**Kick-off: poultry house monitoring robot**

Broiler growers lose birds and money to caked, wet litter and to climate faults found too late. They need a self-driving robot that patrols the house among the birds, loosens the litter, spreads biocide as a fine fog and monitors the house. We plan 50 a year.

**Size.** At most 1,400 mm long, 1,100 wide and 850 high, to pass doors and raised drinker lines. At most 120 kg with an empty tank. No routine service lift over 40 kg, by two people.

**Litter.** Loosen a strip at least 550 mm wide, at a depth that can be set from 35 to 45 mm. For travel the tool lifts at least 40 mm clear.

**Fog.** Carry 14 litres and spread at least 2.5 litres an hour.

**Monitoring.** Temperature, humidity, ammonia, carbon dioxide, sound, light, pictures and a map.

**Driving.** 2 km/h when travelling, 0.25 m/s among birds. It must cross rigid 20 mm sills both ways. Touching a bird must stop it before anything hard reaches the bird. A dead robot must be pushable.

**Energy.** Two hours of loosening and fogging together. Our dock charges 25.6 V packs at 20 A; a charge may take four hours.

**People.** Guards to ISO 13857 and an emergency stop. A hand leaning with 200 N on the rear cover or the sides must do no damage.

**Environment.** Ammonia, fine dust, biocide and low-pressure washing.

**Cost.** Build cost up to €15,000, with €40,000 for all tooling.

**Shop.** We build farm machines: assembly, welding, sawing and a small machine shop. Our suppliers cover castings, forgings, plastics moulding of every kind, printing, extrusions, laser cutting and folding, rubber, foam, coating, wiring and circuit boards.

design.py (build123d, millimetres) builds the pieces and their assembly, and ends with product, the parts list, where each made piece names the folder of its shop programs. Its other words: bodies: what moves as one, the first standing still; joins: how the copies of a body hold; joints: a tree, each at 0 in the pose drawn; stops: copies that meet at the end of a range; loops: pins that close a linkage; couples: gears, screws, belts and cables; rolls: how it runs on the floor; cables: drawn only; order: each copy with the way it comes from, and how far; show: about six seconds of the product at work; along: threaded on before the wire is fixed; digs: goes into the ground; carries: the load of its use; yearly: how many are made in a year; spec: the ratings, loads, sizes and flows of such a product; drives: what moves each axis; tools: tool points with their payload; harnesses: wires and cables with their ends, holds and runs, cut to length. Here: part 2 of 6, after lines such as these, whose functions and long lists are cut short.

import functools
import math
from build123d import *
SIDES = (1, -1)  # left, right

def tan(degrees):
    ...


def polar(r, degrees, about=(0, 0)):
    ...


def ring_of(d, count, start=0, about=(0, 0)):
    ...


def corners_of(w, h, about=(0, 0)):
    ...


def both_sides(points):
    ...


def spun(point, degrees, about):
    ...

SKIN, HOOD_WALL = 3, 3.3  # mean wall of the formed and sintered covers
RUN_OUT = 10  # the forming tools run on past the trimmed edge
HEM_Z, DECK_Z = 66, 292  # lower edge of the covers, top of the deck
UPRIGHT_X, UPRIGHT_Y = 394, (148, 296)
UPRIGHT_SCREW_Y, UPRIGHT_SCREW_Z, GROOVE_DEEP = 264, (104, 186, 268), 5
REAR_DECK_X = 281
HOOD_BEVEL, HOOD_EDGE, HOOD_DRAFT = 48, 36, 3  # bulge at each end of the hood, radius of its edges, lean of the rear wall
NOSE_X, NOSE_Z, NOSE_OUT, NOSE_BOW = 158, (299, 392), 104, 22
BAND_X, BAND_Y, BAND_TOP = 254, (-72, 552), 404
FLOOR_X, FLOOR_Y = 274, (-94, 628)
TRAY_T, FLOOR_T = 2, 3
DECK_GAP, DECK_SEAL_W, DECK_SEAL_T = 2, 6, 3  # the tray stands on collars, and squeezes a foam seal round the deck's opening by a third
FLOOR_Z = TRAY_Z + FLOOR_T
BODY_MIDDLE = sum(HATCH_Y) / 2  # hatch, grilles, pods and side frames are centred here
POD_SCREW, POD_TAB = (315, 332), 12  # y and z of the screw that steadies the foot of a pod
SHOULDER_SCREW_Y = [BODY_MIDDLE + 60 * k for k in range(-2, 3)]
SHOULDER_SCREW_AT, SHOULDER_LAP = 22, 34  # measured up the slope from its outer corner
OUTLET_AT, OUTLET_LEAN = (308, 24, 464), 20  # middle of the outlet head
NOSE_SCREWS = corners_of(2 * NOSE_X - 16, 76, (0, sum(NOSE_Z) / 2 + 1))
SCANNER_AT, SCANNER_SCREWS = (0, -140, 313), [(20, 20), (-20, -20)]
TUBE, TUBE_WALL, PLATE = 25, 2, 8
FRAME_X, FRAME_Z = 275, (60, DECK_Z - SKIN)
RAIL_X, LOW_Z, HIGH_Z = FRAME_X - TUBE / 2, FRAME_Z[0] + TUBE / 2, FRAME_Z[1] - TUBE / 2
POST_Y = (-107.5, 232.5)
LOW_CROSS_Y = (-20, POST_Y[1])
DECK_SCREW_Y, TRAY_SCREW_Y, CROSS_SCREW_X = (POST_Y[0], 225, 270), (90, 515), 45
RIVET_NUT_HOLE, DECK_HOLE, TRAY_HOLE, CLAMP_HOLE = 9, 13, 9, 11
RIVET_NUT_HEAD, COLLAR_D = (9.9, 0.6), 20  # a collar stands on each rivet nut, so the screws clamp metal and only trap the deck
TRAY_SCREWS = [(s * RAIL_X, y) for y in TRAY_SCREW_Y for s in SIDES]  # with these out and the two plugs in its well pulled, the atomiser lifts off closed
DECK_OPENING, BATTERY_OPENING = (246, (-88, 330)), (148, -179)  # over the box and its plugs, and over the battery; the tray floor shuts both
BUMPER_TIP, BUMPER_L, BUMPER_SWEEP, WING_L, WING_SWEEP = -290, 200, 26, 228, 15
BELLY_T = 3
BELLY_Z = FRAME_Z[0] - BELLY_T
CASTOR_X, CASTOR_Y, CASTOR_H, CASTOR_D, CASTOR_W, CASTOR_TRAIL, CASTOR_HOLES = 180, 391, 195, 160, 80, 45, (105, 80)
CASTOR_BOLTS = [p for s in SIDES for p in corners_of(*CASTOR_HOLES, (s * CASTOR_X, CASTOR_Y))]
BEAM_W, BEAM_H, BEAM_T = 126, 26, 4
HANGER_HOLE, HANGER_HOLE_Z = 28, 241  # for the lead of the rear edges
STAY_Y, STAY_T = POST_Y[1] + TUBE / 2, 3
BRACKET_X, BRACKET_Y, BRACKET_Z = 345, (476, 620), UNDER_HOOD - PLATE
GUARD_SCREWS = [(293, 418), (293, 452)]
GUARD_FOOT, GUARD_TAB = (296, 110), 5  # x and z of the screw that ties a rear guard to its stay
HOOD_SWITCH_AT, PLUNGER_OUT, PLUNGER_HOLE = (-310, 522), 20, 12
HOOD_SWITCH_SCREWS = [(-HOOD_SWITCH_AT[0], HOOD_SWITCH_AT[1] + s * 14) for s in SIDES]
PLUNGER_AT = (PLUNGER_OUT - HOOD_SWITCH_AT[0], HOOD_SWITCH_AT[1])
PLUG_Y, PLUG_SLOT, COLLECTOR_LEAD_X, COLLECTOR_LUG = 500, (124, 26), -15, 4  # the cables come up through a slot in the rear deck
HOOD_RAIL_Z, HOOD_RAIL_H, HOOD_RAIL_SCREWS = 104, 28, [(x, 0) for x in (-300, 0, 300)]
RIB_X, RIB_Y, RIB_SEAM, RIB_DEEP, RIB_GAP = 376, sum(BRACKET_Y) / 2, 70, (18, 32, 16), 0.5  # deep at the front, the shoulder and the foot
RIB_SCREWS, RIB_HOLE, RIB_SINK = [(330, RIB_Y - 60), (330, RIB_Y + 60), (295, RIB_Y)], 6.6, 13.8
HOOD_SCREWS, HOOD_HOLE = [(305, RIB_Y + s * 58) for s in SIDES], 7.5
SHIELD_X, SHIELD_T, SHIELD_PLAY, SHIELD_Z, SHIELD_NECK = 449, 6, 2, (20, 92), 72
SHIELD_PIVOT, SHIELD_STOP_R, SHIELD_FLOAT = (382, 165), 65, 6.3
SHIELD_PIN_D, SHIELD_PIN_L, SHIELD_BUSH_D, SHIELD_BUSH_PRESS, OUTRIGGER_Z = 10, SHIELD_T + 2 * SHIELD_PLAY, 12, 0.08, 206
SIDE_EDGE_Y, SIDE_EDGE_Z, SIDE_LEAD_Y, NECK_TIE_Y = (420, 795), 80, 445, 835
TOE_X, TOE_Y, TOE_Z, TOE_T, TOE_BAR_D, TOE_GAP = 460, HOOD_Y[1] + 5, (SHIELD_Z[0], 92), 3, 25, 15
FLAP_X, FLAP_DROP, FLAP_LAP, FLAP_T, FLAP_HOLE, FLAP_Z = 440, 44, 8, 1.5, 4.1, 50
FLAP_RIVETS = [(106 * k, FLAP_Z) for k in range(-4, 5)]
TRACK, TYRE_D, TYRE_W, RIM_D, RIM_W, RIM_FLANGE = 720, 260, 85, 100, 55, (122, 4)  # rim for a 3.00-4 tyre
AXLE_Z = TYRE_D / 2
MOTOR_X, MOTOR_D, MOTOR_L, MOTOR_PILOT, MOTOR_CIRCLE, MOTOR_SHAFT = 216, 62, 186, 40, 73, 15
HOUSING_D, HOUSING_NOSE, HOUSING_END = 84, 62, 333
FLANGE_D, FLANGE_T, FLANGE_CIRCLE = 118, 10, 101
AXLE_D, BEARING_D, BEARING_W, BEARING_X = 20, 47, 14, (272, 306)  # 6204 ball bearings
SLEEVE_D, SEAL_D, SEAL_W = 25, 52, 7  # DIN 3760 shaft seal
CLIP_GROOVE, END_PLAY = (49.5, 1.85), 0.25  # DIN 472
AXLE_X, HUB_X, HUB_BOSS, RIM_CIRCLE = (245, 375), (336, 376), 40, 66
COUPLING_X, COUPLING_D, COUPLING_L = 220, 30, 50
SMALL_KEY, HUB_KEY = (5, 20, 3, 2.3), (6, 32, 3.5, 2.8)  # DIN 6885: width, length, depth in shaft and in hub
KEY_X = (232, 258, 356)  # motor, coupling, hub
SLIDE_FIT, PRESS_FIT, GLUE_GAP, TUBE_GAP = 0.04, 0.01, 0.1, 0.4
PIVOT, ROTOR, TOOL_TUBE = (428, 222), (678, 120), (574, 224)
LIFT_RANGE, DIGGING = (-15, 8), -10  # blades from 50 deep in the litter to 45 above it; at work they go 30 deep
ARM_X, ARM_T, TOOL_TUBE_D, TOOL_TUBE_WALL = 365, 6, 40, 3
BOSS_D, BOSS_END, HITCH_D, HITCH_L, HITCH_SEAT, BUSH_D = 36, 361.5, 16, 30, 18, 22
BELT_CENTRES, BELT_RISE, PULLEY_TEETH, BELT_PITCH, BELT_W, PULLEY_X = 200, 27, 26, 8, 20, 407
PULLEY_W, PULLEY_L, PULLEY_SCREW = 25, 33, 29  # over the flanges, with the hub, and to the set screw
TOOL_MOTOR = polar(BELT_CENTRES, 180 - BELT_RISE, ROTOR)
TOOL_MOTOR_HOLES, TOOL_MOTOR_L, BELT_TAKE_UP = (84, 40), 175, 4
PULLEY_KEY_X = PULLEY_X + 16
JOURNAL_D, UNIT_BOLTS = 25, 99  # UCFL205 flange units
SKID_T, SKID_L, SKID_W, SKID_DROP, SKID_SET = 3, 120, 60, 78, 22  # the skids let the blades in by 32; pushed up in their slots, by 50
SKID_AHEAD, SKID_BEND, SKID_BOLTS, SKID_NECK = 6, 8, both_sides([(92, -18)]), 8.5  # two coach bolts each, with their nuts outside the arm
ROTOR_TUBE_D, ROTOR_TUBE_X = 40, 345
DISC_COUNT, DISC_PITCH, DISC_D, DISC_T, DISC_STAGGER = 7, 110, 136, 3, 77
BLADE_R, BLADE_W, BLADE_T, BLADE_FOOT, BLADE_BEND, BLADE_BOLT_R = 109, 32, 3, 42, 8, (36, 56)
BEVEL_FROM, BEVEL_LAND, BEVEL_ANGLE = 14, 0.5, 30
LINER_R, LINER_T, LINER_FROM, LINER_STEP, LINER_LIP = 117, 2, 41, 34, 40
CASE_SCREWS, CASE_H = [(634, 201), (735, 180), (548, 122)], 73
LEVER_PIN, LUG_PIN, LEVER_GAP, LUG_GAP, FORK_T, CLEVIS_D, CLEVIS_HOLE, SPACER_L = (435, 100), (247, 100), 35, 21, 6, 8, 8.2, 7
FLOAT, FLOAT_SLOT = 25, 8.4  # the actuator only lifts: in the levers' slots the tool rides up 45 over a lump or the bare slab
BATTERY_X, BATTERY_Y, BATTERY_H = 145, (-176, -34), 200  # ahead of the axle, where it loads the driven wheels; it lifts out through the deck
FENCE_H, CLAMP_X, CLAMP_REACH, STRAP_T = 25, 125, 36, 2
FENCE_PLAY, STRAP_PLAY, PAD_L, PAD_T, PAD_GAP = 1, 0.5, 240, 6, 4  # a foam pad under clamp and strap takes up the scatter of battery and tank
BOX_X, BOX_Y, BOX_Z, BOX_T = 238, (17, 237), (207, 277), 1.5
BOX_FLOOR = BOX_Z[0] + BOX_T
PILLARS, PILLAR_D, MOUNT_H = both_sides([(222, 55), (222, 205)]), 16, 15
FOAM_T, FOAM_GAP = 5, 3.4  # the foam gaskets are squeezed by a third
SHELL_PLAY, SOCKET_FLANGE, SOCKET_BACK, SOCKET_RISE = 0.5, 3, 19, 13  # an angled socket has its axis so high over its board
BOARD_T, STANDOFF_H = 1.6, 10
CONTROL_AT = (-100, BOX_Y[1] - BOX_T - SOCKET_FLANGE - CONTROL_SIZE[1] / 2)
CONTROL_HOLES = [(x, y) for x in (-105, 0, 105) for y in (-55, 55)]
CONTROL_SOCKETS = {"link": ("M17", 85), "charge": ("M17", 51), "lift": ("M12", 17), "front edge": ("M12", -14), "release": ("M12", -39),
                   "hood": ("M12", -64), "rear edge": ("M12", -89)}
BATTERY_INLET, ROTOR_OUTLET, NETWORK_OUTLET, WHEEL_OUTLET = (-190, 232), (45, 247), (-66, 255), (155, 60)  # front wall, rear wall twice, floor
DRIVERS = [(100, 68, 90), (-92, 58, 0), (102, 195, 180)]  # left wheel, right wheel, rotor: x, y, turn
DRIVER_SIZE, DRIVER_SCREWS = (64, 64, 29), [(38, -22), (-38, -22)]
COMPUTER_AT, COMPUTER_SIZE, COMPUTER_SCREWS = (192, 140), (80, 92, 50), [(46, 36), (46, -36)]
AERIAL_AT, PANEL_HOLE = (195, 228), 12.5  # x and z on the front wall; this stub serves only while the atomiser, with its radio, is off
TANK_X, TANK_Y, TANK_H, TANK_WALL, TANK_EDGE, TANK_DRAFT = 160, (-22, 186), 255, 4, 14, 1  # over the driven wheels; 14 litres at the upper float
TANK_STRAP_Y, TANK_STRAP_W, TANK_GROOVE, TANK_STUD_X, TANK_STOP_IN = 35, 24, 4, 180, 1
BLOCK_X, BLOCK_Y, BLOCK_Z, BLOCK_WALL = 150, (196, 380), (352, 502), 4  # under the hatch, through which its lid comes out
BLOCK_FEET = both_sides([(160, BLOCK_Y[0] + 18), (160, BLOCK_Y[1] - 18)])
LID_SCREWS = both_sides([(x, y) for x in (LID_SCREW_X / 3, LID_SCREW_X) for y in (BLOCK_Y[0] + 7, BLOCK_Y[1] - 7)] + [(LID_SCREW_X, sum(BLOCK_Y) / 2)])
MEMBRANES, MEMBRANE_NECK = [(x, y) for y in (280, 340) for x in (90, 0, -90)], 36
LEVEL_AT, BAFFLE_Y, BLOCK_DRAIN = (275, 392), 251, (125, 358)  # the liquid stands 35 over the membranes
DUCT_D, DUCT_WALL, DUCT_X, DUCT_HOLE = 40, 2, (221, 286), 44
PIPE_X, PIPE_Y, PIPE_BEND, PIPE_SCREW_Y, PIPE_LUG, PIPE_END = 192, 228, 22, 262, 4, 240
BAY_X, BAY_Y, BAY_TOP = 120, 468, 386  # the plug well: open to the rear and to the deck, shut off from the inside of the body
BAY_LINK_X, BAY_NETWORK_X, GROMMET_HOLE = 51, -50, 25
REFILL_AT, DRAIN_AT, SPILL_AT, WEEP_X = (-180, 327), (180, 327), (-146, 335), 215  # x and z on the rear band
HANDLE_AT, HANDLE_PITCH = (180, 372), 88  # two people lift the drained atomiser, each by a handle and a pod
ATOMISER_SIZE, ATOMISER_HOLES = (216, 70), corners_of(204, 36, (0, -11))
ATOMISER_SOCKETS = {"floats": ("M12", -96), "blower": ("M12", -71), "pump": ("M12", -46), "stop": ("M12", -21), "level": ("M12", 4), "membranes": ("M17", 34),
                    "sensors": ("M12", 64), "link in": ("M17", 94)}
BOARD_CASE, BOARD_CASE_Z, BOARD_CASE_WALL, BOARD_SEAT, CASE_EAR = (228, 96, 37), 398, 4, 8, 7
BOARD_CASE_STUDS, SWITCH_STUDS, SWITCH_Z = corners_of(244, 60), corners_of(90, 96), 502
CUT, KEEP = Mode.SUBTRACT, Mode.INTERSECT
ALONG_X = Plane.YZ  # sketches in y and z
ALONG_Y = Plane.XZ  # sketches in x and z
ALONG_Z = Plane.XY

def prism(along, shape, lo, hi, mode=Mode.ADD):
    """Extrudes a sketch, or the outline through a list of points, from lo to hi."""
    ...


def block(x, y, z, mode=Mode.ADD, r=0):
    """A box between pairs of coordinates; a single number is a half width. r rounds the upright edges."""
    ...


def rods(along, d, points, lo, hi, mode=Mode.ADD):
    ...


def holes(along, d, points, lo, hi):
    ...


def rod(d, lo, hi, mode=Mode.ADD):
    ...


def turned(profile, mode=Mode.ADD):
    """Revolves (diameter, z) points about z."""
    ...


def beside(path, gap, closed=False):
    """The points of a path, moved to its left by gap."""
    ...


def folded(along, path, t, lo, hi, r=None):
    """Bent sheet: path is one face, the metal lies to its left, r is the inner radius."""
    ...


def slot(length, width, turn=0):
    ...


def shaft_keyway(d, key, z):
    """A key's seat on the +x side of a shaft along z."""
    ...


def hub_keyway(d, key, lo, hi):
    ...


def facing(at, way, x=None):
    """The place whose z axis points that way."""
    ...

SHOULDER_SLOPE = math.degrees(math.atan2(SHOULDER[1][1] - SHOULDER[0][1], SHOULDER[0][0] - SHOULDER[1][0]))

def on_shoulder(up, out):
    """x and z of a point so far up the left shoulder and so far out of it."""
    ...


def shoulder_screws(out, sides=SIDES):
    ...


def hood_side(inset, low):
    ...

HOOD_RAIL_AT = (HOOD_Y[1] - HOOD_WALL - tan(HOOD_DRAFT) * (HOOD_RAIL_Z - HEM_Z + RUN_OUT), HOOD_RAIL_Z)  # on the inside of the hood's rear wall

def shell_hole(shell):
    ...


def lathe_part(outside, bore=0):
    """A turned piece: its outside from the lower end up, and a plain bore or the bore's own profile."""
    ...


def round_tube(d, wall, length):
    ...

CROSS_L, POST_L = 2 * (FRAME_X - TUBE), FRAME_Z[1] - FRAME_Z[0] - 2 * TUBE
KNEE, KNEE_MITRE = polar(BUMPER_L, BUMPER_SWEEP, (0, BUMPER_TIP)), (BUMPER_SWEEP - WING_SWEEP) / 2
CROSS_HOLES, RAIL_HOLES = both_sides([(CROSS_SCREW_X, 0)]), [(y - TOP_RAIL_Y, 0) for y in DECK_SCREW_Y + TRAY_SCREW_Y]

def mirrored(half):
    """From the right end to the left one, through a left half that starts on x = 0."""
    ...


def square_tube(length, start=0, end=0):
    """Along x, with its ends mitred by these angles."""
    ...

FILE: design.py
def make_low_cross_tube():
    return square_tube(CROSS_L)


def make_top_cross_tube():
    with BuildPart() as tube:
        add(square_tube(CROSS_L))
        holes(ALONG_Z, RIVET_NUT_HOLE, CROSS_HOLES, 0, TUBE)
    return tube.part


def make_bumper_bar():
    return square_tube(BUMPER_L, BUMPER_SWEEP, KNEE_MITRE)


def make_bumper_wing():
    return square_tube(WING_L, start=-KNEE_MITRE)


CLINCH = {4: (5.4, 7.9, 2), 5: (6.4, 8.7, 2)}  # self-clinching nuts: hole, body, height


def make_belly_plate():
    """Its front corners run out under the bumper's wings as gussets."""
    x, (wing, y) = RAIL_X + 5, polar(WING_L - 20, WING_SWEEP, KNEE)
    half = [(0, BUMPER_TIP - 5, 10), (KNEE[0], KNEE[1] - 5), (wing, y - 5, 3), (wing, y + 8, 3), (x, POST_Y[0] - TUBE / 2, 10), (x, POST_Y[1] + 5, 5)]
    with BuildPart() as plate:
        prism(ALONG_Z, mirrored(half), BELLY_Z, FRAME_Z[0])
        holes(ALONG_Z, 6.6, PILLARS, 0, 100)
        holes(ALONG_Z, 8, both_sides([(200, -70), (100, -70), (150, 190)]), 0, 100)  # drains
    return plate.part


def make_battery_fence():
    x, legs = BATTERY_X + FENCE_PLAY, BATTERY_Y[1] - BATTERY_Y[0] - 20
    with BuildPart() as fence:
        folded(ALONG_Z, [(x, legs), (x, 0), (-x, 0), (-x, legs)], BELLY_T, 0, FENCE_H, r=4)
    return fence.part


def make_battery_clamp():
    """y = 0 lies on the front of the cross tube, z = 0 is level with its underside."""
    with BuildPart() as clamp:
        folded(ALONG_X, [(-CLAMP_REACH, 0), (0, 0), (0, TUBE - 1)], STRAP_T, -CLAMP_X, CLAMP_X)
        holes(ALONG_Y, CLAMP_HOLE, both_sides([(CROSS_SCREW_X, TUBE / 2)]), -STRAP_T, 0)
    return clamp.part


def make_drive_plate():
    """In y and z about the axle."""
    low, top = FRAME_Z[0] + 6 - AXLE_Z, FRAME_Z[1] - 10 - AXLE_Z
    with BuildPart() as plate:
        prism(ALONG_Z, [(-75, low, 6), (75, low, 6), (75, 30, 30), (45, top, 6), (-45, top, 6), (-75, 30, 30)], 0, PLATE)
        rod(HOUSING_D + 0.4, 0, PLATE, CUT)
        holes(ALONG_Z, 8, ring_of(FLANGE_CIRCLE, 4, 45), 0, PLATE)
        holes(ALONG_Z, 50, [(0, 95)], 0, PLATE)
    return plate.part


def make_castor_beam():
    y = BEAM_W / 2
    with BuildPart() as beam:
        folded(ALONG_X, [(-y, BEAM_H), (-y, 0), (y, 0), (y, BEAM_H)], BEAM_T, -FRAME_X, FRAME_X, r=5)
        holes(ALONG_Z, 11, [(x, v - CASTOR_Y) for x, v in CASTOR_BOLTS], 0, BEAM_T)
    return beam.part


def make_hanger():
    """It runs forward to the stay on the rear post, as the top rail's gusset. Its rear hugs the castor beam, so that the rotor's motor swings past it."""
    front, rear, top = STAY_Y + STAY_T - CASTOR_Y, BEAM_W / 2 + 2, BRACKET_Z - PLATE - CASTOR_H
    with BuildPart() as hanger:
        prism(ALONG_Z, [(front, -5), (rear, -5, 13), (rear, top, 4), (front, top)], 0, PLATE)
        holes(ALONG_Z, HANGER_HOLE, [(0, HANGER_HOLE_Z - CASTOR_H)], 0, PLATE)
    return hanger.part


SHIELD_LUG_X = SHIELD_X - SHIELD_PLAY - PLATE
OUTRIGGER_L = SHIELD_LUG_X - FRAME_X - PLATE


def make_outrigger():
    return square_tube(OUTRIGGER_L)


def make_shield_lug():
    """About the toe guard's pivot. Its round head leaves the corners of the outrigger open, as vents."""
    x, low, top = 16, -SHIELD_STOP_R - 16, OUTRIGGER_Z + TUBE / 2 - SHIELD_PIVOT[1]
    with BuildPart() as lug:
        block(x, (low, top), (0, PLATE), r=x - 1)
        holes(ALONG_Z, 8, [(0, 0), (0, -SHIELD_STOP_R)], 0, PLATE)
    return lug.part


COLLAR_SPIGOT, COLLAR_BORE = SKIN - RIVET_NUT_HEAD[1], 6.6
COLLAR_PROFILE = [(RIVET_NUT_HEAD[0] - 0.1, -COLLAR_SPIGOT), (RIVET_NUT_HEAD[0] + 0.5, 0.3 - COLLAR_SPIGOT), (RIVET_NUT_HEAD[0] + 0.5, 0), (COLLAR_D, 0),
                  (COLLAR_D, DECK_GAP)]


def make_deck_collar():
    return lathe_part(COLLAR_PROFILE, COLLAR_BORE)


BOSS_L = BOSS_END - FRAME_X - PLATE
BOSS_PROFILE = [(BOSS_D - 2, 0), (BOSS_D, 1), (BOSS_D, BOSS_L - 1), (BOSS_D - 2, BOSS_L)]
BOSS_SEAT, BOSS_TAP = [(10, BOSS_L - HITCH_SEAT), (HITCH_D, BOSS_L - HITCH_SEAT), (HITCH_D, BOSS_L - 0.5), (HITCH_D + 1, BOSS_L)], HITCH_SEAT + 22


def make_hitch_boss():
    with BuildPart() as boss:
        add(lathe_part(BOSS_PROFILE))
        rod(12, BOSS_L - BOSS_TAP - 5, BOSS_L, CUT)
        turned([*BOSS_SEAT, (BOSS_SEAT[0][0], BOSS_L)], CUT)
    return boss.part


def make_hood_bracket():
    front, rear = BRACKET_Y
    with BuildPart() as bracket:
        prism(ALONG_Z, [(FRAME_X, 404), (301, 404, 6), (301, front - 14, 6), (BRACKET_X, front, 6), (BRACKET_X, rear, 6), (290, rear, 6), (FRAME_X, 545)], -PLATE / 2,
              PLATE / 2)
        holes(ALONG_Z, 6, RIB_SCREWS, -PLATE, PLATE)
        holes(ALONG_Z, 5, GUARD_SCREWS, -PLATE, PLATE)
        holes(ALONG_Z, 4, HOOD_SWITCH_SCREWS, -PLATE, PLATE)
        holes(ALONG_Z, PLUNGER_HOLE, [PLUNGER_AT], -PLATE, PLATE)
    return bracket.part


def make_upright_stay():
    x, middle = UPRIGHT_X - GROOVE_DEEP - SKIN, UPRIGHT_SCREW_Z[1]
    with BuildPart() as stay:
        folded(ALONG_Z, [(RAIL_X - 5, STAY_Y), (x, STAY_Y), (x, UPRIGHT_SCREW_Y + 13)], STAY_T, -94, 94)
        for s in SIDES:  # clears the top rail, either way up
            block((0, FRAME_X + 1), 300, (s * (FRAME_Z[1] - TUBE - 1 - middle), s * 100), CUT)
        holes(ALONG_X, CLINCH[5][0], [(UPRIGHT_SCREW_Y, z - middle) for z in UPRIGHT_SCREW_Z], x - STAY_T, x)
        holes(ALONG_Y, CLINCH[5][0], [(GUARD_FOOT[0], s * (GUARD_FOOT[1] - middle)) for s in SIDES], STAY_Y, STAY_Y + STAY_T)
    return stay.part


def make_actuator_lug():
    y, top = LOW_CROSS_Y[1] - LUG_PIN[0], FRAME_Z[0] + TUBE - LUG_PIN[1]
    with BuildPart() as lug:
        prism(ALONG_Z, [(y - 9, top), (y + TUBE / 2, top), (y + TUBE / 2, top - 18), (10, top - 8, 3), (10, 11, 9), (-12, 11, 9)], 0, FORK_T)
        rod(CLEVIS_HOLE, 0, FORK_T, CUT)
    return lug.part


def make_strap_pad():
    with BuildPart() as pad:
        block(PAD_L / 2, TANK_STRAP_W / 2, (-PAD_T, 0))
    return pad.part


# ---- Hood carrier and toe guard
def make_rib_plate():
    """y = 0 is its middle, z = 0 lies on the bracket."""
    inner, y, seam = REAR_DECK_X + 1, BRACKET_Y[1] - RIB_Y, RIB_SEAM / 2
    half = [(inner, y, 4), (BRACKET_X, y, 6), (BRACKET_X, seam, 10), (RIB_X, seam, 0)]
    with BuildPart() as plate:
        prism(ALONG_Z, half + [(u, -v, r) for u, v, r in half[::-1]], 0, PLATE)
        holes(ALONG_Z, 5, [(u, v - RIB_Y) for u, v in HOOD_SCREWS], 0, PLATE)
        holes(ALONG_Z, PLUNGER_HOLE, [(PLUNGER_AT[0], s * (PLUNGER_AT[1] - RIB_Y)) for s in SIDES], 0, PLATE)
        with Locations(*[(u, v - RIB_Y, PLATE) for u, v in RIB_SCREWS]):
            CounterSinkHole(RIB_HOLE / 2, RIB_SINK / 2, counter_sink_angle=90)
    return plate.part


def make_hood_rib():
    """In y and z, just inside the hood."""
    y, top, r = hood_side(HOOD_WALL + RIB_GAP, HEM_Z - RUN_OUT)[2]
    front, land = RIB_Y - RIB_SEAM / 2 - 6, HOOD_RAIL_H / 2 + 8
    foot = [(-RIB_GAP, -land, 2), (-RIB_DEEP[2], -land, 6)]
    with BuildPart() as rib:
        prism(ALONG_Z, [(front, top, 2), (y, top, r), *[(*spun(p, HOOD_DRAFT, HOOD_RAIL_AT), p[2]) for p in foot], (y - RIB_DEEP[2], top - RIB_DEEP[1], r - RIB_DEEP[1]),
                        (front, top - RIB_DEEP[0], 6)], 0, PLATE)
    return rib.part


def make_hood_rail():
    with BuildPart() as rail:
        block(RIB_X, HOOD_RAIL_H / 2, (-PLATE, 0))
        holes(ALONG_Z, 5, HOOD_RAIL_SCREWS, -PLATE, 0)
    return rail.part


def make_side_shield():
    """In y and z. Its front is turned up like a sledge's, and the ends of its slot stop the float."""
    (y, z), (low, top), step = SHIELD_PIVOT, SHIELD_Z, SIDE_EDGE_Y[1]
    travel = math.radians(SHIELD_FLOAT) * SHIELD_STOP_R
    with BuildPart() as shield:
        prism(ALONG_Z, [(y - 17, z + 17, 15), (y - 23, top, 20), (y - 23, 58, 10), (y + 10, 33, 40), (y + 90, low, 100), (TOE_Y, low), (TOE_Y, SHIELD_NECK),
                        (step, SHIELD_NECK, 4), (step, top, 3), (y + 45, top, 25), (y + 15, z + 17, 15)], 0, SHIELD_T)
        holes(ALONG_Z, SHIELD_BUSH_D, [SHIELD_PIVOT], 0, SHIELD_T)
        holes(ALONG_Z, 11, [(SIDE_LEAD_Y, SIDE_EDGE_Z)], 0, SHIELD_T)
        holes(ALONG_Z, 6, [(NECK_TIE_Y, SHIELD_NECK - 10)], 0, SHIELD_T)  # for a cable tie
        middle = Pos(polar(SHIELD_STOP_R, -90 - SHIELD_FLOAT / 2, SHIELD_PIVOT))
        prism(ALONG_Z, middle * slot(travel + SHIELD_PIN_D, SHIELD_PIN_D + 0.8, -SHIELD_FLOAT / 2), 0, SHIELD_T, CUT)
    return shield.part


def make_toe_bar():
    return round_tube(TOE_BAR_D, TUBE_WALL, 2 * TOE_X)


def make_toe_plate():
    """y = 0 is its front. The leads of the rear edge pass through its upper corners."""
    half = [(SHIELD_X - 6, TOE_Z[1], 3), (SHIELD_X - 6, SHIELD_NECK, 3), (TOE_X, SHIELD_NECK, 3), (TOE_X, TOE_Z[0], 3)]
    with BuildPart() as plate:
        prism(ALONG_Y, half + [(-x, z, r) for x, z, r in half[::-1]], 0, TOE_T)
        holes(ALONG_Y, FLAP_HOLE, FLAP_RIVETS, 0, TOE_T)
    return plate.part


def flap_sheet(down):
    with BuildPart() as sheet:
        top, low = FLAP_Z + FLAP_LAP, FLAP_Z - down
        prism(ALONG_Y, [(-FLAP_X, low, 4), (FLAP_X, low, 4), (FLAP_X, top, 4), (-FLAP_X, top, 4)], 0, FLAP_T)
        holes(ALONG_Y, FLAP_HOLE, FLAP_RIVETS, 0, FLAP_T)
    return sheet.part


def make_dust_flap():
    return flap_sheet(FLAP_DROP)


def make_flap_strip():
    return flap_sheet(FLAP_LAP)


# ---- Electronics box
UNIT_SCREWS = [spun(p, turn, (x, y)) for x, y, turn in DRIVERS for p in DRIVER_SCREWS] + [spun(p, 180, COMPUTER_AT) for p in COMPUTER_SCREWS]
CONTROL_SCREWS = [spun(p, 0, CONTROL_AT) for p in CONTROL_HOLES]
BOX_SECTION = [(BOX_Y[0], BOX_Z[1]), (BOX_Y[0], BOX_Z[0]), (BOX_Y[1], BOX_Z[0]), (BOX_Y[1], BOX_Z[1])]


def make_electronics_box():
    """Floor, front and rear; the two ends are welded on."""
    front, rear = BOX_Y
    row = [(shell, (CONTROL_AT[0] + x, BOX_Z[0] + STANDOFF_H + BOARD_T + SOCKET_RISE)) for shell, x in CONTROL_SOCKETS.values()]
    with BuildPart() as box:
        folded(ALONG_X, BOX_SECTION, BOX_T, BOX_T - BOX_X, BOX_X - BOX_T)
        holes(ALONG_Z, 6.6, PILLARS, BOX_Z[0], BOX_FLOOR)
        holes(ALONG_Z, CLINCH[4][0], UNIT_SCREWS, BOX_Z[0], BOX_FLOOR)
        holes(ALONG_Z, 4.2, CONTROL_SCREWS, BOX_Z[0], BOX_FLOOR)
        holes(ALONG_Z, shell_hole("M23"), both_sides([WHEEL_OUTLET]), BOX_Z[0], BOX_FLOOR)
        holes(ALONG_Y, shell_hole("M23"), [BATTERY_INLET], front, front + BOX_T)
        holes(ALONG_Y, PANEL_HOLE, [AERIAL_AT], front, front + BOX_T)
        for shell, at in [*row, ("M23", ROTOR_OUTLET), ("M12", NETWORK_OUTLET)]:
            holes(ALONG_Y, shell_hole(shell), [at], rear - BOX_T, rear)
    return box.part


def make_box_end():
    with BuildPart() as end:
        prism(ALONG_Z, [(*p, r) for p, r in zip(BOX_SECTION, (0, 2 * BOX_T, 2 * BOX_T, 0))], 0, BOX_T)
    return end.part


def make_box_lid():
    """Drawn lying on its back. The gasket seals on its flat, inside the open corners of the rim."""
    x, y, high, bend = BOX_X + 6, (BOX_Y[1] - BOX_Y[0]) / 2 + 6, 14, 2 * BOX_T + 0.5
    with BuildPart() as lid:
        folded(ALONG_Y, [(-x, high), (-x, 0), (x, 0), (x, high)], BOX_T, bend - y, y - bend)
        folded(ALONG_X, [(-y, high), (-y, 0), (y, 0), (y, high)], BOX_T, bend - x, x - bend)
        holes(ALONG_Z, 6.6, [(u, v - sum(BOX_Y) / 2) for u, v in PILLARS], 0, BOX_T)
    return lid.part


def make_box_gasket():
    with BuildPart() as gasket:
        block(BOX_X + 2.5, (BOX_Y[0] - 2.5, BOX_Y[1] + 2.5), (-FOAM_T, 0), r=3)
        block(BOX_X - 6, (BOX_Y[0] + 6, BOX_Y[1] - 6), 10, CUT, r=2)
    return gasket.part


PILLAR_L, LID_POST_L, PILLAR_TAP = BOX_Z[0] - MOUNT_H - FRAME_Z[0], BOX_Z[1] + FOAM_GAP - BOX_FLOOR, 15


def pillar_profile(length):
    return [(PILLAR_D - 1, 0), (PILLAR_D, 0.5), (PILLAR_D, length - 0.5), (PILLAR_D - 1, length)]


def pillar(length):
    with BuildPart() as post:
        add(lathe_part(pillar_profile(length)))
        rod(6, 0, PILLAR_TAP + 3, CUT)
        rod(6, length - PILLAR_TAP - 3, length, CUT)
    return post.part


def make_box_pillar():
    return pillar(PILLAR_L)


def make_lid_post():
    return pillar(LID_POST_L)


# ---- Wheel drive. Profiles are (diameter, x along the axle); each piece starts at its inner end.
def from_start(profile, start):
    return [(d, x - start) for d, x in profile]


def eased_bore(d, length, lead=0.5):
    return [(d + 2 * lead, 0), (d, lead), (d, length - lead), (d + 2 * lead, length)]


FLANGE_X, CLIP_X, SEAL_X = FRAME_X + PLATE, BEARING_X[1] + BEARING_W, HOUSING_END - SEAL_W
GROOVE_SPAN = (CLIP_X + END_PLAY - MOTOR_X, CLIP_X + END_PLAY + CLIP_GROOVE[1] - MOTOR_X)
BEAD_X = ((TRACK - RIM_W) / 2, (TRACK + RIM_W) / 2)
HUB_START = BEAD_X[0] - RIM_FLANGE[1]
HOUSING_PROFILE = from_start([(HOUSING_D - 2, MOTOR_X), (HOUSING_D, MOTOR_X + 1), (HOUSING_D, FLANGE_X), (FLANGE_D - 1, FLANGE_X), (FLANGE_D, FLANGE_X + 0.5),
                              (FLANGE_D, FLANGE_X + FLANGE_T - 1),
                              (FLANGE_D - 2, FLANGE_X + FLANGE_T), (HOUSING_NOSE, FLANGE_X + FLANGE_T), (HOUSING_NOSE, HOUSING_END - 1),
                              (HOUSING_NOSE - 2, HOUSING_END)], MOTOR_X)
HOUSING_BORE = from_start([(MOTOR_PILOT + 1, MOTOR_X), (MOTOR_PILOT, MOTOR_X + 0.5), (MOTOR_PILOT, BEARING_X[0]), (BEARING_D, BEARING_X[0]),
                           (BEARING_D, SEAL_X - 0.5), (BEARING_D + 1, SEAL_X),
                           (SEAL_D, SEAL_X), (SEAL_D, HOUSING_END - 0.7), (SEAL_D + 0.8, HOUSING_END)], MOTOR_X)
STUB_D, SEAT_D, HUB_SEAT_D = MOTOR_SHAFT - SLIDE_FIT / 2, AXLE_D + PRESS_FIT, AXLE_D - SLIDE_FIT / 2
AXLE_PROFILE = from_start([(STUB_D - 1, AXLE_X[0]), (STUB_D, AXLE_X[0] + 0.5), (STUB_D, BEARING_X[0] - 1), (SEAT_D - 1, BEARING_X[0] - 1),
                           (SEAT_D, BEARING_X[0] - 0.5), (SEAT_D, BEARING_X[0] + BEARING_W),
                           (SLEEVE_D, BEARING_X[0] + BEARING_W), (SLEEVE_D, BEARING_X[1]), (SEAT_D, BEARING_X[1]), (SEAT_D, CLIP_X - 1), (HUB_SEAT_D, CLIP_X),
                           (HUB_SEAT_D, AXLE_X[1] - 1), (HUB_SEAT_D - 2, AXLE_X[1])], AXLE_X[0])
AXLE_TAP, MOTOR_TAP, RIM_TAP = 20, 16, 20
HUB_PROFILE = from_start([(RIM_FLANGE[0] - 2, HUB_START), (RIM_FLANGE[0], HUB_START + 1), (RIM_FLANGE[0], BEAD_X[0] - 1), (RIM_FLANGE[0] - 2, BEAD_X[0]),
                          (RIM_D, BEAD_X[0]), (RIM_D, TRACK / 2 - 1),
                          (RIM_D - 2, TRACK / 2), (HUB_BOSS - 0.1, TRACK / 2), (HUB_BOSS - 0.1, HUB_X[1] - 1), (HUB_BOSS - 2.1, HUB_X[1])], HUB_START)
HUB_BORE = from_start([(HOUSING_NOSE + 4, HUB_START), (HOUSING_NOSE + 4, HUB_X[0]), (AXLE_D + 1, HUB_X[0]), (AXLE_D, HUB_X[0] + 0.5), (AXLE_D, HUB_X[1])], HUB_START)
RIM_L = RIM_W / 2 + RIM_FLANGE[1]
RIM_PROFILE = [(RIM_D - 2, 0), (RIM_D, 1), (RIM_D, RIM_W / 2), (RIM_FLANGE[0] - 2, RIM_W / 2), (RIM_FLANGE[0], RIM_W / 2 + 1), (RIM_FLANGE[0], RIM_L - 1),
               (RIM_FLANGE[0] - 2, RIM_L)]
RIM_WEB = 6
RIM_BORE = [(HUB_BOSS + 2, 0), (HUB_BOSS, 1), (HUB_BOSS, RIM_WEB), (RIM_D - 10, RIM_WEB), (RIM_D - 10, RIM_L - 1), (RIM_D - 8, RIM_L)]
SLEEVE_L = HUB_X[0] - CLIP_X
SLEEVE_PROFILE = [(SLEEVE_D - 0.6, 0), (SLEEVE_D, 0.3), (SLEEVE_D, SLEEVE_L - 1.5), (SLEEVE_D - 1, SLEEVE_L)]
COUPLING_PROFILE = [(COUPLING_D - 1, 0), (COUPLING_D, 0.5), (COUPLING_D, COUPLING_L - 0.5), (COUPLING_D - 1, COUPLING_L)]


def make_bearing_housing():
    with BuildPart() as housing:
        add(lathe_part(HOUSING_PROFILE, HOUSING_BORE))
        rod(CLIP_GROOVE[0], *GROOVE_SPAN, CUT)
        holes(ALONG_Z, 9, ring_of(FLANGE_CIRCLE, 4, 45), FLANGE_X - MOTOR_X, FLANGE_X - MOTOR_X + FLANGE_T)
        holes(ALONG_Z, 5, ring_of(MOTOR_CIRCLE, 4, 45), 0, MOTOR_TAP)
    return housing.part


def make_axle():
    length = AXLE_X[1] - AXLE_X[0]
    with BuildPart() as axle:
        add(lathe_part(AXLE_PROFILE))
        rod(8, length - AXLE_TAP - 4, length, CUT)
        shaft_keyway(MOTOR_SHAFT, SMALL_KEY, KEY_X[1] - AXLE_X[0])
        shaft_keyway(AXLE_D, HUB_KEY, KEY_X[2] - AXLE_X[0])
    return axle.part


def make_coupling():
    with BuildPart() as coupling:
        add(lathe_part(COUPLING_PROFILE, eased_bore(MOTOR_SHAFT, COUPLING_L)))
        hub_keyway(MOTOR_SHAFT, SMALL_KEY, 0, COUPLING_L)
        holes(ALONG_Y, 5, [(0, KEY_X[1] - COUPLING_X)], 0, COUPLING_D)
    return coupling.part


def make_seal_sleeve():
    return lathe_part(SLEEVE_PROFILE, AXLE_D)


def make_wheel_hub():
    with BuildPart() as hub:
        add(lathe_part(HUB_PROFILE, HUB_BORE))
        hub_keyway(AXLE_D, HUB_KEY, 0, HUB_X[1] - HUB_START)
        holes(ALONG_Z, 8, ring_of(RIM_CIRCLE, 4, 45), RIM_L - RIM_TAP, RIM_L)
    return hub.part


def make_rim_half():
    with BuildPart() as rim:
        add(lathe_part(RIM_PROFILE, RIM_BORE))
        holes(ALONG_Z, 9, ring_of(RIM_CIRCLE, 4, 45), 0, RIM_WEB)
    return rim.part


# ---- Scarifier
def by_motor(along, across):
    """y and z of a point measured from the rotor's motor: along the belt toward the rotor, and across it."""
    return spun((along, across), -BELT_RISE, TOOL_MOTOR)


def by_rotor(y, z):
    return (ROTOR[0] + y, ROTOR[1] + z)


TOOL_MOTOR_SCREWS = [by_motor(*p) for p in corners_of(*TOOL_MOTOR_HOLES)]
UNIT_HOLES = [by_rotor(s * UNIT_BOLTS / 2, 0) for s in SIDES]
LINER = [polar(LINER_R / math.cos(math.radians(LINER_STEP / 2)), LINER_FROM + k * LINER_STEP, ROTOR) for k in range(4)]
LINER.append(polar(LINER_LIP, LINER_FROM + 3.5 * LINER_STEP + 90, LINER[-1]))  # its front lip is short, and clears the castors
SKID_HOLES = [spun((u - SKID_AHEAD, v), -DIGGING, ROTOR) for u, v in SKID_BOLTS]  # the soles lie level at the working depth
ARM_SLOT, ARM_FOOT = JOURNAL_D / 2 + 4, -43


def tool_arm(front):
    """A side plate: its outline from the cross tube round the pivot is given; a slot lets the rotor in from below."""
    crown = [(*p, 10) for p in beside(LINER, -LINER_T - 0.5)[:3]]
    gap = ARM_SLOT
    foot = [(*by_rotor(y, z), r) for y, z, r in ((-128, -8, 10), (-100, -58, 15), (-gap, ARM_FOOT, 3), (-gap, gap, gap - 1), (gap, gap, gap - 1), (gap, ARM_FOOT, 3),
                                                 (76, -31, 15), (104, -8, 15), (101, 68, 8))]
    prism(ALONG_Z, crown + front + foot, 0, ARM_T)
    holes(ALONG_Z, BUSH_D, [PIVOT], 0, ARM_T)
    holes(ALONG_Z, 14.5, UNIT_HOLES, 0, ARM_T)
    for p in SKID_HOLES:
        prism(ALONG_Z, ring_of(SKID_NECK * math.sqrt(2), 4, 45 - DIGGING, p), 0, ARM_T, CUT)
    holes(ALONG_Z, 8, [TOOL_TUBE], 0, ARM_T)  # vents the cross tube


PIVOT_EYE = [(PIVOT[0] - 24, PIVOT[1] + 24, 20), (PIVOT[0] - 24, PIVOT[1] - 20, 20)]


def make_drive_arm():
    with BuildPart() as arm:
        tool_arm([(*by_motor(-48, 42), 25), *PIVOT_EYE])
        prism(ALONG_Z, Pos(TOOL_MOTOR) * slot(MOTOR_D + 1 + BELT_TAKE_UP, MOTOR_D + 1, -BELT_RISE), 0, ARM_T, CUT)
        for p in TOOL_MOTOR_SCREWS:
            prism(ALONG_Z, Pos(p) * slot(6 + BELT_TAKE_UP, 6, -BELT_RISE), 0, ARM_T, CUT)
        holes(ALONG_Z, 4, CASE_SCREWS, 0, ARM_T)
    return arm.part


def make_idle_arm():
    with BuildPart() as arm:
        tool_arm([(TOOL_TUBE[0], TOOL_TUBE[1] + TOOL_TUBE_D / 2 + 8, 30), *PIVOT_EYE])
        holes(ALONG_Z, 56, [by_motor(12, -14)], 0, ARM_T)
    return arm.part


def make_tool_tube():
    return round_tube(TOOL_TUBE_D, TOOL_TUBE_WALL, 2 * ARM_X)


def make_liner():
    with BuildPart() as liner:
        folded(ALONG_X, LINER[::-1], LINER_T, -ARM_X, ARM_X)
    return liner.part


LEVER_L = math.dist(LEVER_PIN, TOOL_TUBE)
LEVER_RISE = math.degrees(math.atan2(TOOL_TUBE[1] - LEVER_PIN[1], TOOL_TUBE[0] - LEVER_PIN[0]))


def make_lift_lever():
    """x runs from the pin to the cross tube; the slotted foot lies along the actuator."""
    foot = [(-6, 12, 8), (-FLOAT - 12, 12, 10), (-FLOAT - 12, -12, 10), (8, -12, 12)]
    with BuildPart() as lever:
        prism(ALONG_Z, [*[(*spun(p, -LEVER_RISE, (0, 0)), p[2]) for p in foot], (LEVER_L - 4, -20), (LEVER_L - 4, 20)], 0, FORK_T)
        holes(ALONG_Z, TOOL_TUBE_D, [(LEVER_L, 0)], 0, FORK_T)
        block((LEVER_L - 11, LEVER_L), 25, 25, CUT)
        prism(ALONG_Z, Pos(polar(-FLOAT / 2 - (FLOAT_SLOT - CLEVIS_HOLE) / 2, -LEVER_RISE)) * slot(FLOAT + FLOAT_SLOT, FLOAT_SLOT, -LEVER_RISE), 0, FORK_T, CUT)
    return lever.part


def make_skid():
    """y = 0 is level with the rotor's axis. The web lies inside the arm, and the sole passes out under it."""
    x, sole, heel, (ear, bolt) = SKID_L / 2, -SKID_DROP, SKID_L / 2 + 5, SKID_BOLTS[0]
    tip, root = polar(22, 30, (heel, sole)), sole + 15
    half = [(x, sole + 31, 8), (ear - 14, bolt - 12, 8), (ear - 14, bolt + 14, 10), (ear + 14, bolt + 14, 10), (ear + 14, bolt - SKID_SET - 14, 10), (x, root, 0)]
    with BuildPart() as skid:
        folded(ALONG_X, [(sole, SKID_W), (sole, 0), (root, 0)], SKID_T, -x, x, SKID_BEND)
        prism(ALONG_Z, half + [(-u, v, r) for u, v, r in half[::-1]], 0, SKID_T)
        folded(ALONG_Z, [(-tip[0], tip[1]), (-heel, sole), (heel, sole), tip], SKID_T, SKID_BEND + 2 * SKID_T, SKID_W, SKID_BEND)
        for u, v in SKID_BOLTS:
            block((u - SKID_NECK / 2, u + SKID_NECK / 2), (v - SKID_SET - SKID_NECK / 2, v + SKID_NECK / 2), (0, SKID_T), CUT, r=0.7)
    return skid.part


def make_slot_plug():
    """About the rotor's axis. It shuts the drive arm's slot under the bearing unit, and keeps litter out of the belt case."""
    with BuildPart() as plug:
        block(ARM_SLOT + 0.5, (ARM_FOOT, -JOURNAL_D + 5), (0, ARM_T), r=1)
    return plug.part


BUSH_PROFILE = [(30, -2.2), (30, 0), (BUSH_D + 0.09, 0), (BUSH_D + 0.09, 6.4), (BUSH_D - 0.8, 7.2)]
BUSH_BORE = HITCH_D + 0.3  # the press fit and swelling close it by 0.15


def make_hitch_bush():
    return lathe_part(BUSH_PROFILE, BUSH_BORE)


def make_rotor_tube():
    return round_tube(ROTOR_TUBE_D, TUBE_WALL, 2 * ROTOR_TUBE_X)

PLUG_D, JOURNAL_SEAT = ROTOR_TUBE_D - 2 * TUBE_WALL - 0.3, JOURNAL_D - SLIDE_FIT / 2  # the seats are ground in line on the welded rotor
IDLE_STUB_PROFILE = [(PLUG_D - 2, -25), (PLUG_D, -24), (PLUG_D, 0), (ROTOR_TUBE_D, 0), (ROTOR_TUBE_D, 5), (JOURNAL_SEAT + 3, 5), (JOURNAL_SEAT, 6.5),
                     (JOURNAL_SEAT, PULLEY_X - ROTOR_TUBE_X - 1), (JOURNAL_SEAT - 2, PULLEY_X - ROTOR_TUBE_X)]
DRIVE_STUB_PROFILE = IDLE_STUB_PROFILE + from_start([(STUB_D, 0), (STUB_D, PULLEY_L - 0.5), (STUB_D - 1, PULLEY_L)], ROTOR_TUBE_X - PULLEY_X)


def make_idle_stub():
    return lathe_part(IDLE_STUB_PROFILE)


def make_drive_stub():
    with BuildPart() as stub:
        add(lathe_part(DRIVE_STUB_PROFILE))
        shaft_keyway(MOTOR_SHAFT, SMALL_KEY, PULLEY_KEY_X - ROTOR_TUBE_X)
    return stub.part


def make_rotor_disc():
    with BuildPart() as disc:
        rod(DISC_D, -DISC_T / 2, DISC_T / 2)
        rod(ROTOR_TUBE_D + TUBE_GAP, -DISC_T, DISC_T, CUT)
        holes(ALONG_Z, 6.6, both_sides([(r, 0) for r in BLADE_BOLT_R]), -DISC_T, DISC_T)
        holes(ALONG_Z, 28, [polar(44, a) for a in (62, 118, 242, 298)], -DISC_T, DISC_T)
    return disc.part


def blade_blank():
    """The foot lies on z = 0; the shank rises with its seating face on x = 0."""
    with BuildPart() as blank:
        folded(ALONG_Y, [(0, BLADE_R - BLADE_BOLT_R[0] + 10), (0, 0), (BLADE_FOOT, 0)], BLADE_T, -BLADE_W / 2, BLADE_W / 2, BLADE_BEND)
        holes(ALONG_X, 6.6, [(0, BLADE_R - r) for r in BLADE_BOLT_R], 0, BLADE_T)
    return blank.part


def make_blade():
    with BuildPart() as blade:
        add(blade_blank())
        for s in SIDES:  # both edges cut, so a worn blade is turned round
            edge = s * BLADE_W / 2
            prism(ALONG_X, [(edge, BEVEL_LAND), (edge, BEVEL_LAND + 8 * tan(BEVEL_ANGLE)), (edge - s * 8, BEVEL_LAND + 8 * tan(BEVEL_ANGLE))], BEVEL_FROM,
                  BLADE_FOOT, CUT)
    return blade.part


def make_belt_case():
    rim = [by_motor(-54, 41), by_motor(-54, -41), by_motor(105, -41), by_rotor(-72, -42), by_rotor(22, -42), by_rotor(73, -28), by_rotor(73, 38), by_motor(170, 41)]
    radii = [25, 25, 20, 20, 30, 15, 15, 20]
    with BuildPart() as case:
        prism(ALONG_Z, [(*p, r) for p, r in zip(rim, radii)], 0, CASE_H)
        chamfer(case.edges().group_by(Axis.Z)[-1], 2)
        for p in CASE_SCREWS:
            prism(ALONG_Z, Pos(polar(8, -BELT_RISE + (90 if p[1] < ROTOR[1] + 20 else -90), p)) * slot(30, 14, 90 - BELT_RISE), 0, 4)
        prism(ALONG_Z, [(*p, r - 2.5) for p, r in zip(beside(rim, 2.5, True), radii)], 0, CASE_H - 2.5, CUT)
        holes(ALONG_Z, 4.5, CASE_SCREWS, 0, 4)
    return case.part


# ---- Atomiser
TANK_STUDS = both_sides([(TANK_STUD_X, TANK_STRAP_Y)])
HANDLE_SCREWS = both_sides([(HANDLE_AT[0] + s * HANDLE_PITCH / 2, HANDLE_AT[1]) for s in SIDES])
BAND_SEAM = sum(BAND_Y) / 2
SCANNER_LEAD_Z = SCANNER_AT[2] + 12
LID_Z = BLOCK_Z[1] + FOAM_GAP
TANK_TOP = FLOOR_Z + TANK_H


def make_tray_floor():
    """Closed inside the band: a spill leaves by the weep holes at the rear. A tongue under the nose covers the battery."""
    with BuildPart() as floor:
        block(FLOOR_X, FLOOR_Y, (0, FLOOR_T), r=8)
        block(NOSE_X - 2, (BATTERY_OPENING[1] - DECK_SEAL_W, 0), (0, FLOOR_T), r=14)
        holes(ALONG_Z, TRAY_HOLE, TRAY_SCREWS, 0, FLOOR_T)
        holes(ALONG_Z, 5, BLOCK_FEET + TANK_STUDS, 0, FLOOR_T)
        block(BAY_X - 2, (BAY_Y + 2, BAND_Y[1] + 4), (0, FLOOR_T), CUT, r=6)
        for s in SIDES:  # round the deck screws, under the pods
            block((s * BAND_X, s * (FLOOR_X + 10)), (DECK_SCREW_Y[1] - 12, DECK_SCREW_Y[2] + 12), (0, FLOOR_T), CUT, r=4)
    return floor.part


def make_well_hood():
    with BuildPart() as hood:
        folded(ALONG_Y, [(-BAY_X, FLOOR_Z), (-BAY_X, BAY_TOP), (BAY_X, BAY_TOP), (BAY_X, FLOOR_Z)], TRAY_T, BAY_Y, BAND_Y[1] - TRAY_T)
        for shell, x in (("M17", BAY_LINK_X), ("M12", BAY_NETWORK_X)):
            holes(ALONG_Z, shell_hole(shell), [(x, PLUG_Y)], BAY_TOP, BAY_TOP + TRAY_T)
    return hood.part


def make_well_wall():
    x, top = BAY_X + TRAY_T, BAY_TOP + TRAY_T - FLOOR_Z
    with BuildPart() as wall:
        prism(ALONG_Z, [(-x, 0), (x, 0), (x, top, 2 * TRAY_T), (-x, top, 2 * TRAY_T)], 0, TRAY_T)
    return wall.part


def band_half():
    legs = BAND_SEAM - BAND_Y[0]
    folded(ALONG_Z, [(-BAND_X, legs), (-BAND_X, 0), (BAND_X, 0), (BAND_X, legs)], TRAY_T, FLOOR_Z, BAND_TOP)


def make_front_band():
    with BuildPart() as band:
        band_half()
        holes(ALONG_Y, 4.5, NOSE_SCREWS, 0, TRAY_T)
        holes(ALONG_Y, GROMMET_HOLE, [(0, SCANNER_LEAD_Z)], 0, TRAY_T)
    return band.part


def make_rear_band():
    with BuildPart() as band:
        band_half()
        prism(ALONG_Y, [(-BAY_X, FLOOR_Z), (BAY_X, FLOOR_Z), (BAY_X, BAY_TOP, TRAY_T), (-BAY_X, BAY_TOP, TRAY_T)], 0, TRAY_T, CUT)
        for d, places in ((16.4, [REFILL_AT, DRAIN_AT]), (20.4, [SPILL_AT]), (5.5, HANDLE_SCREWS), (10, both_sides([(WEEP_X, FLOOR_Z)]))):
            holes(ALONG_Y, d, [(-x, z) for x, z in places], 0, TRAY_T)
        holes(ALONG_X, CLINCH[5][0], [(BAND_Y[1] - POD_SCREW[0], POD_SCREW[1])], -BAND_X, BAND_X)
    return band.part


FRAME_STUDS = [[(y, middle + z) for y, z in studs] for middle, studs in ((BOARD_CASE_Z, BOARD_CASE_STUDS), (SWITCH_Z, SWITCH_STUDS))]  # left, right


def make_side_frame():
    x, y = BAND_X - TRAY_T, SHOULDER_SCREW_Y[-1] - BODY_MIDDLE + 14
    tip = on_shoulder(SHOULDER_LAP, -SKIN)
    with BuildPart() as frame:
        folded(ALONG_Y, [(x, FLOOR_Z + 50), (x, tip[1] - (x - tip[0]) * tan(SHOULDER_SLOPE)), tip], TRAY_T, -y, y)
        with Locations(*[Pos(0, -BODY_MIDDLE, 0) * place for place in shoulder_screws(-SKIN, [1])]):
            Cylinder(CLINCH[5][0] / 2, 3 * TRAY_T, mode=CUT)
        holes(ALONG_X, 4, FRAME_STUDS[0] + FRAME_STUDS[1], x - TRAY_T, x)
    return frame.part


ATOMISER_AT = (0, BOARD_CASE[1] / 2 - BOARD_CASE_WALL - SOCKET_FLANGE - ATOMISER_SIZE[1] / 2)  # the board in its case


def make_board_case():
    """A tub for the atomiser board, with the sockets in its top wall; the side frame is its lid, and the ears set the gasket's squeeze."""
    x, y, deep = BOARD_CASE[0] / 2, BOARD_CASE[1] / 2, BOARD_CASE[2]
    seats = [spun(p, 0, ATOMISER_AT) for p in ATOMISER_HOLES]
    with BuildPart() as case:
        block(x, y, (0, deep), r=6)
        for u, v in BOARD_CASE_STUDS[:2]:
            prism(ALONG_Z, Pos(0, v) * slot(2 * u + 14, 14), deep + FOAM_GAP - CASE_EAR, deep)
        rods(ALONG_Z, 10, BOARD_CASE_STUDS, deep, deep + FOAM_GAP)
        block(x - BOARD_CASE_WALL, y - BOARD_CASE_WALL, (2.5, deep), CUT, r=2)
        rods(ALONG_Z, 7, seats, 0, BOARD_SEAT)
        holes(ALONG_Z, 2.3, seats, 2, BOARD_SEAT)
        holes(ALONG_Z, 4.8, BOARD_CASE_STUDS, 0, deep + FOAM_GAP)
        for shell, u in ATOMISER_SOCKETS.values():
            holes(ALONG_Y, shell_hole(shell), [(u, BOARD_SEAT + BOARD_T + SOCKET_RISE)], y - BOARD_CASE_WALL, y)
    return case.part


def make_case_gasket():
    x, y = BOARD_CASE[0] / 2, BOARD_CASE[1] / 2
    with BuildPart() as gasket:
        block(x + 2, y + 2, (-FOAM_T, 0), r=8)
        block(x - BOARD_CASE_WALL - 2, y - BOARD_CASE_WALL - 2, 10, CUT, r=2)
    return gasket.part


PIPE_SEAT, BARB_L, BARB_BORE = PIPE_X - PIPE_BEND - PIPE_LUG, 20, 4.5


def hose_barb(at, root, way):
    """A barbed spigot for 8 mm hose at this x and z, from y = root to the rear (1) or to the front (-1)."""
    rods(ALONG_Y, 8, [at], *sorted((root, root + way * BARB_L)))
    with Locations(facing((at[0], root + way * (BARB_L - 3), at[1]), (0, way, 0))):
        Cone(4.7, 4, 5)


def make_atomising_block():
    x, (front, rear), (floor, top) = BLOCK_X, BLOCK_Y, BLOCK_Z
    duct, screw = [(PIPE_Y, OUTLET_AT[2])], [(PIPE_SCREW_Y, OUTLET_AT[2])]
    with BuildPart() as chamber:
        block(x, BLOCK_Y, (floor, top), r=7)
        block(x - BLOCK_WALL, (front + BLOCK_WALL, rear - BLOCK_WALL), (floor + BLOCK_WALL, top - 14), CUT, r=3)
        block(x - 13, (front + 13, rear - 13), (floor + BLOCK_WALL, top), CUT, r=3)
        holes(ALONG_Z, 5, LID_SCREWS, top - 11, top)
        for u, y in BLOCK_FEET:
            s = math.copysign(1, u)
            prism(ALONG_Y, [(s * (x - 6), FLOOR_Z), (u + s * 8, FLOOR_Z), (u + s * 8, FLOOR_Z + 4), (s * x, FLOOR_Z + 4, 3), (s * x, floor + 1),
                            (s * (x - 14), floor + 1)], y - 11, y + 11)
        for s in SIDES:  # sockets for the fog pipes, each with a groove for an O-ring and a boss for the pipe's screw
            rods(ALONG_X, DUCT_D + 10, duct, *sorted((s * (x - 1), s * PIPE_SEAT)))
            rods(ALONG_X, 12, screw, *sorted((s * (x - 1), s * PIPE_SEAT)))
            holes(ALONG_X, DUCT_D + 4.8, duct, *sorted((s * (x + 6), s * (x + 10))))
            holes(ALONG_X, 5, screw, *sorted((s * (PIPE_SEAT - 10), s * PIPE_SEAT)))
        hose_barb(BLOCK_DRAIN, rear, 1)
        holes(ALONG_Y, BARB_BORE, [BLOCK_DRAIN], rear - 2 * BLOCK_WALL, rear + BARB_L)
        holes(ALONG_X, DUCT_D + 0.6, duct, -PIPE_SEAT, PIPE_SEAT)
        chamfer([e for e in chamber.edges().filter_by(GeomType.CIRCLE) if abs(e.arc_center.X) > PIPE_SEAT - 1 and abs(e.radius - DUCT_D / 2) < 1], 1)
        holes(ALONG_Z, 5.8, BLOCK_FEET, FLOOR_Z, FLOOR_Z + 10)
        holes(ALONG_Z, MEMBRANE_NECK + 0.5, MEMBRANES, floor, floor + BLOCK_WALL)
        holes(ALONG_X, 12.4, [LEVEL_AT], x - BLOCK_WALL, x)
    return chamber.part
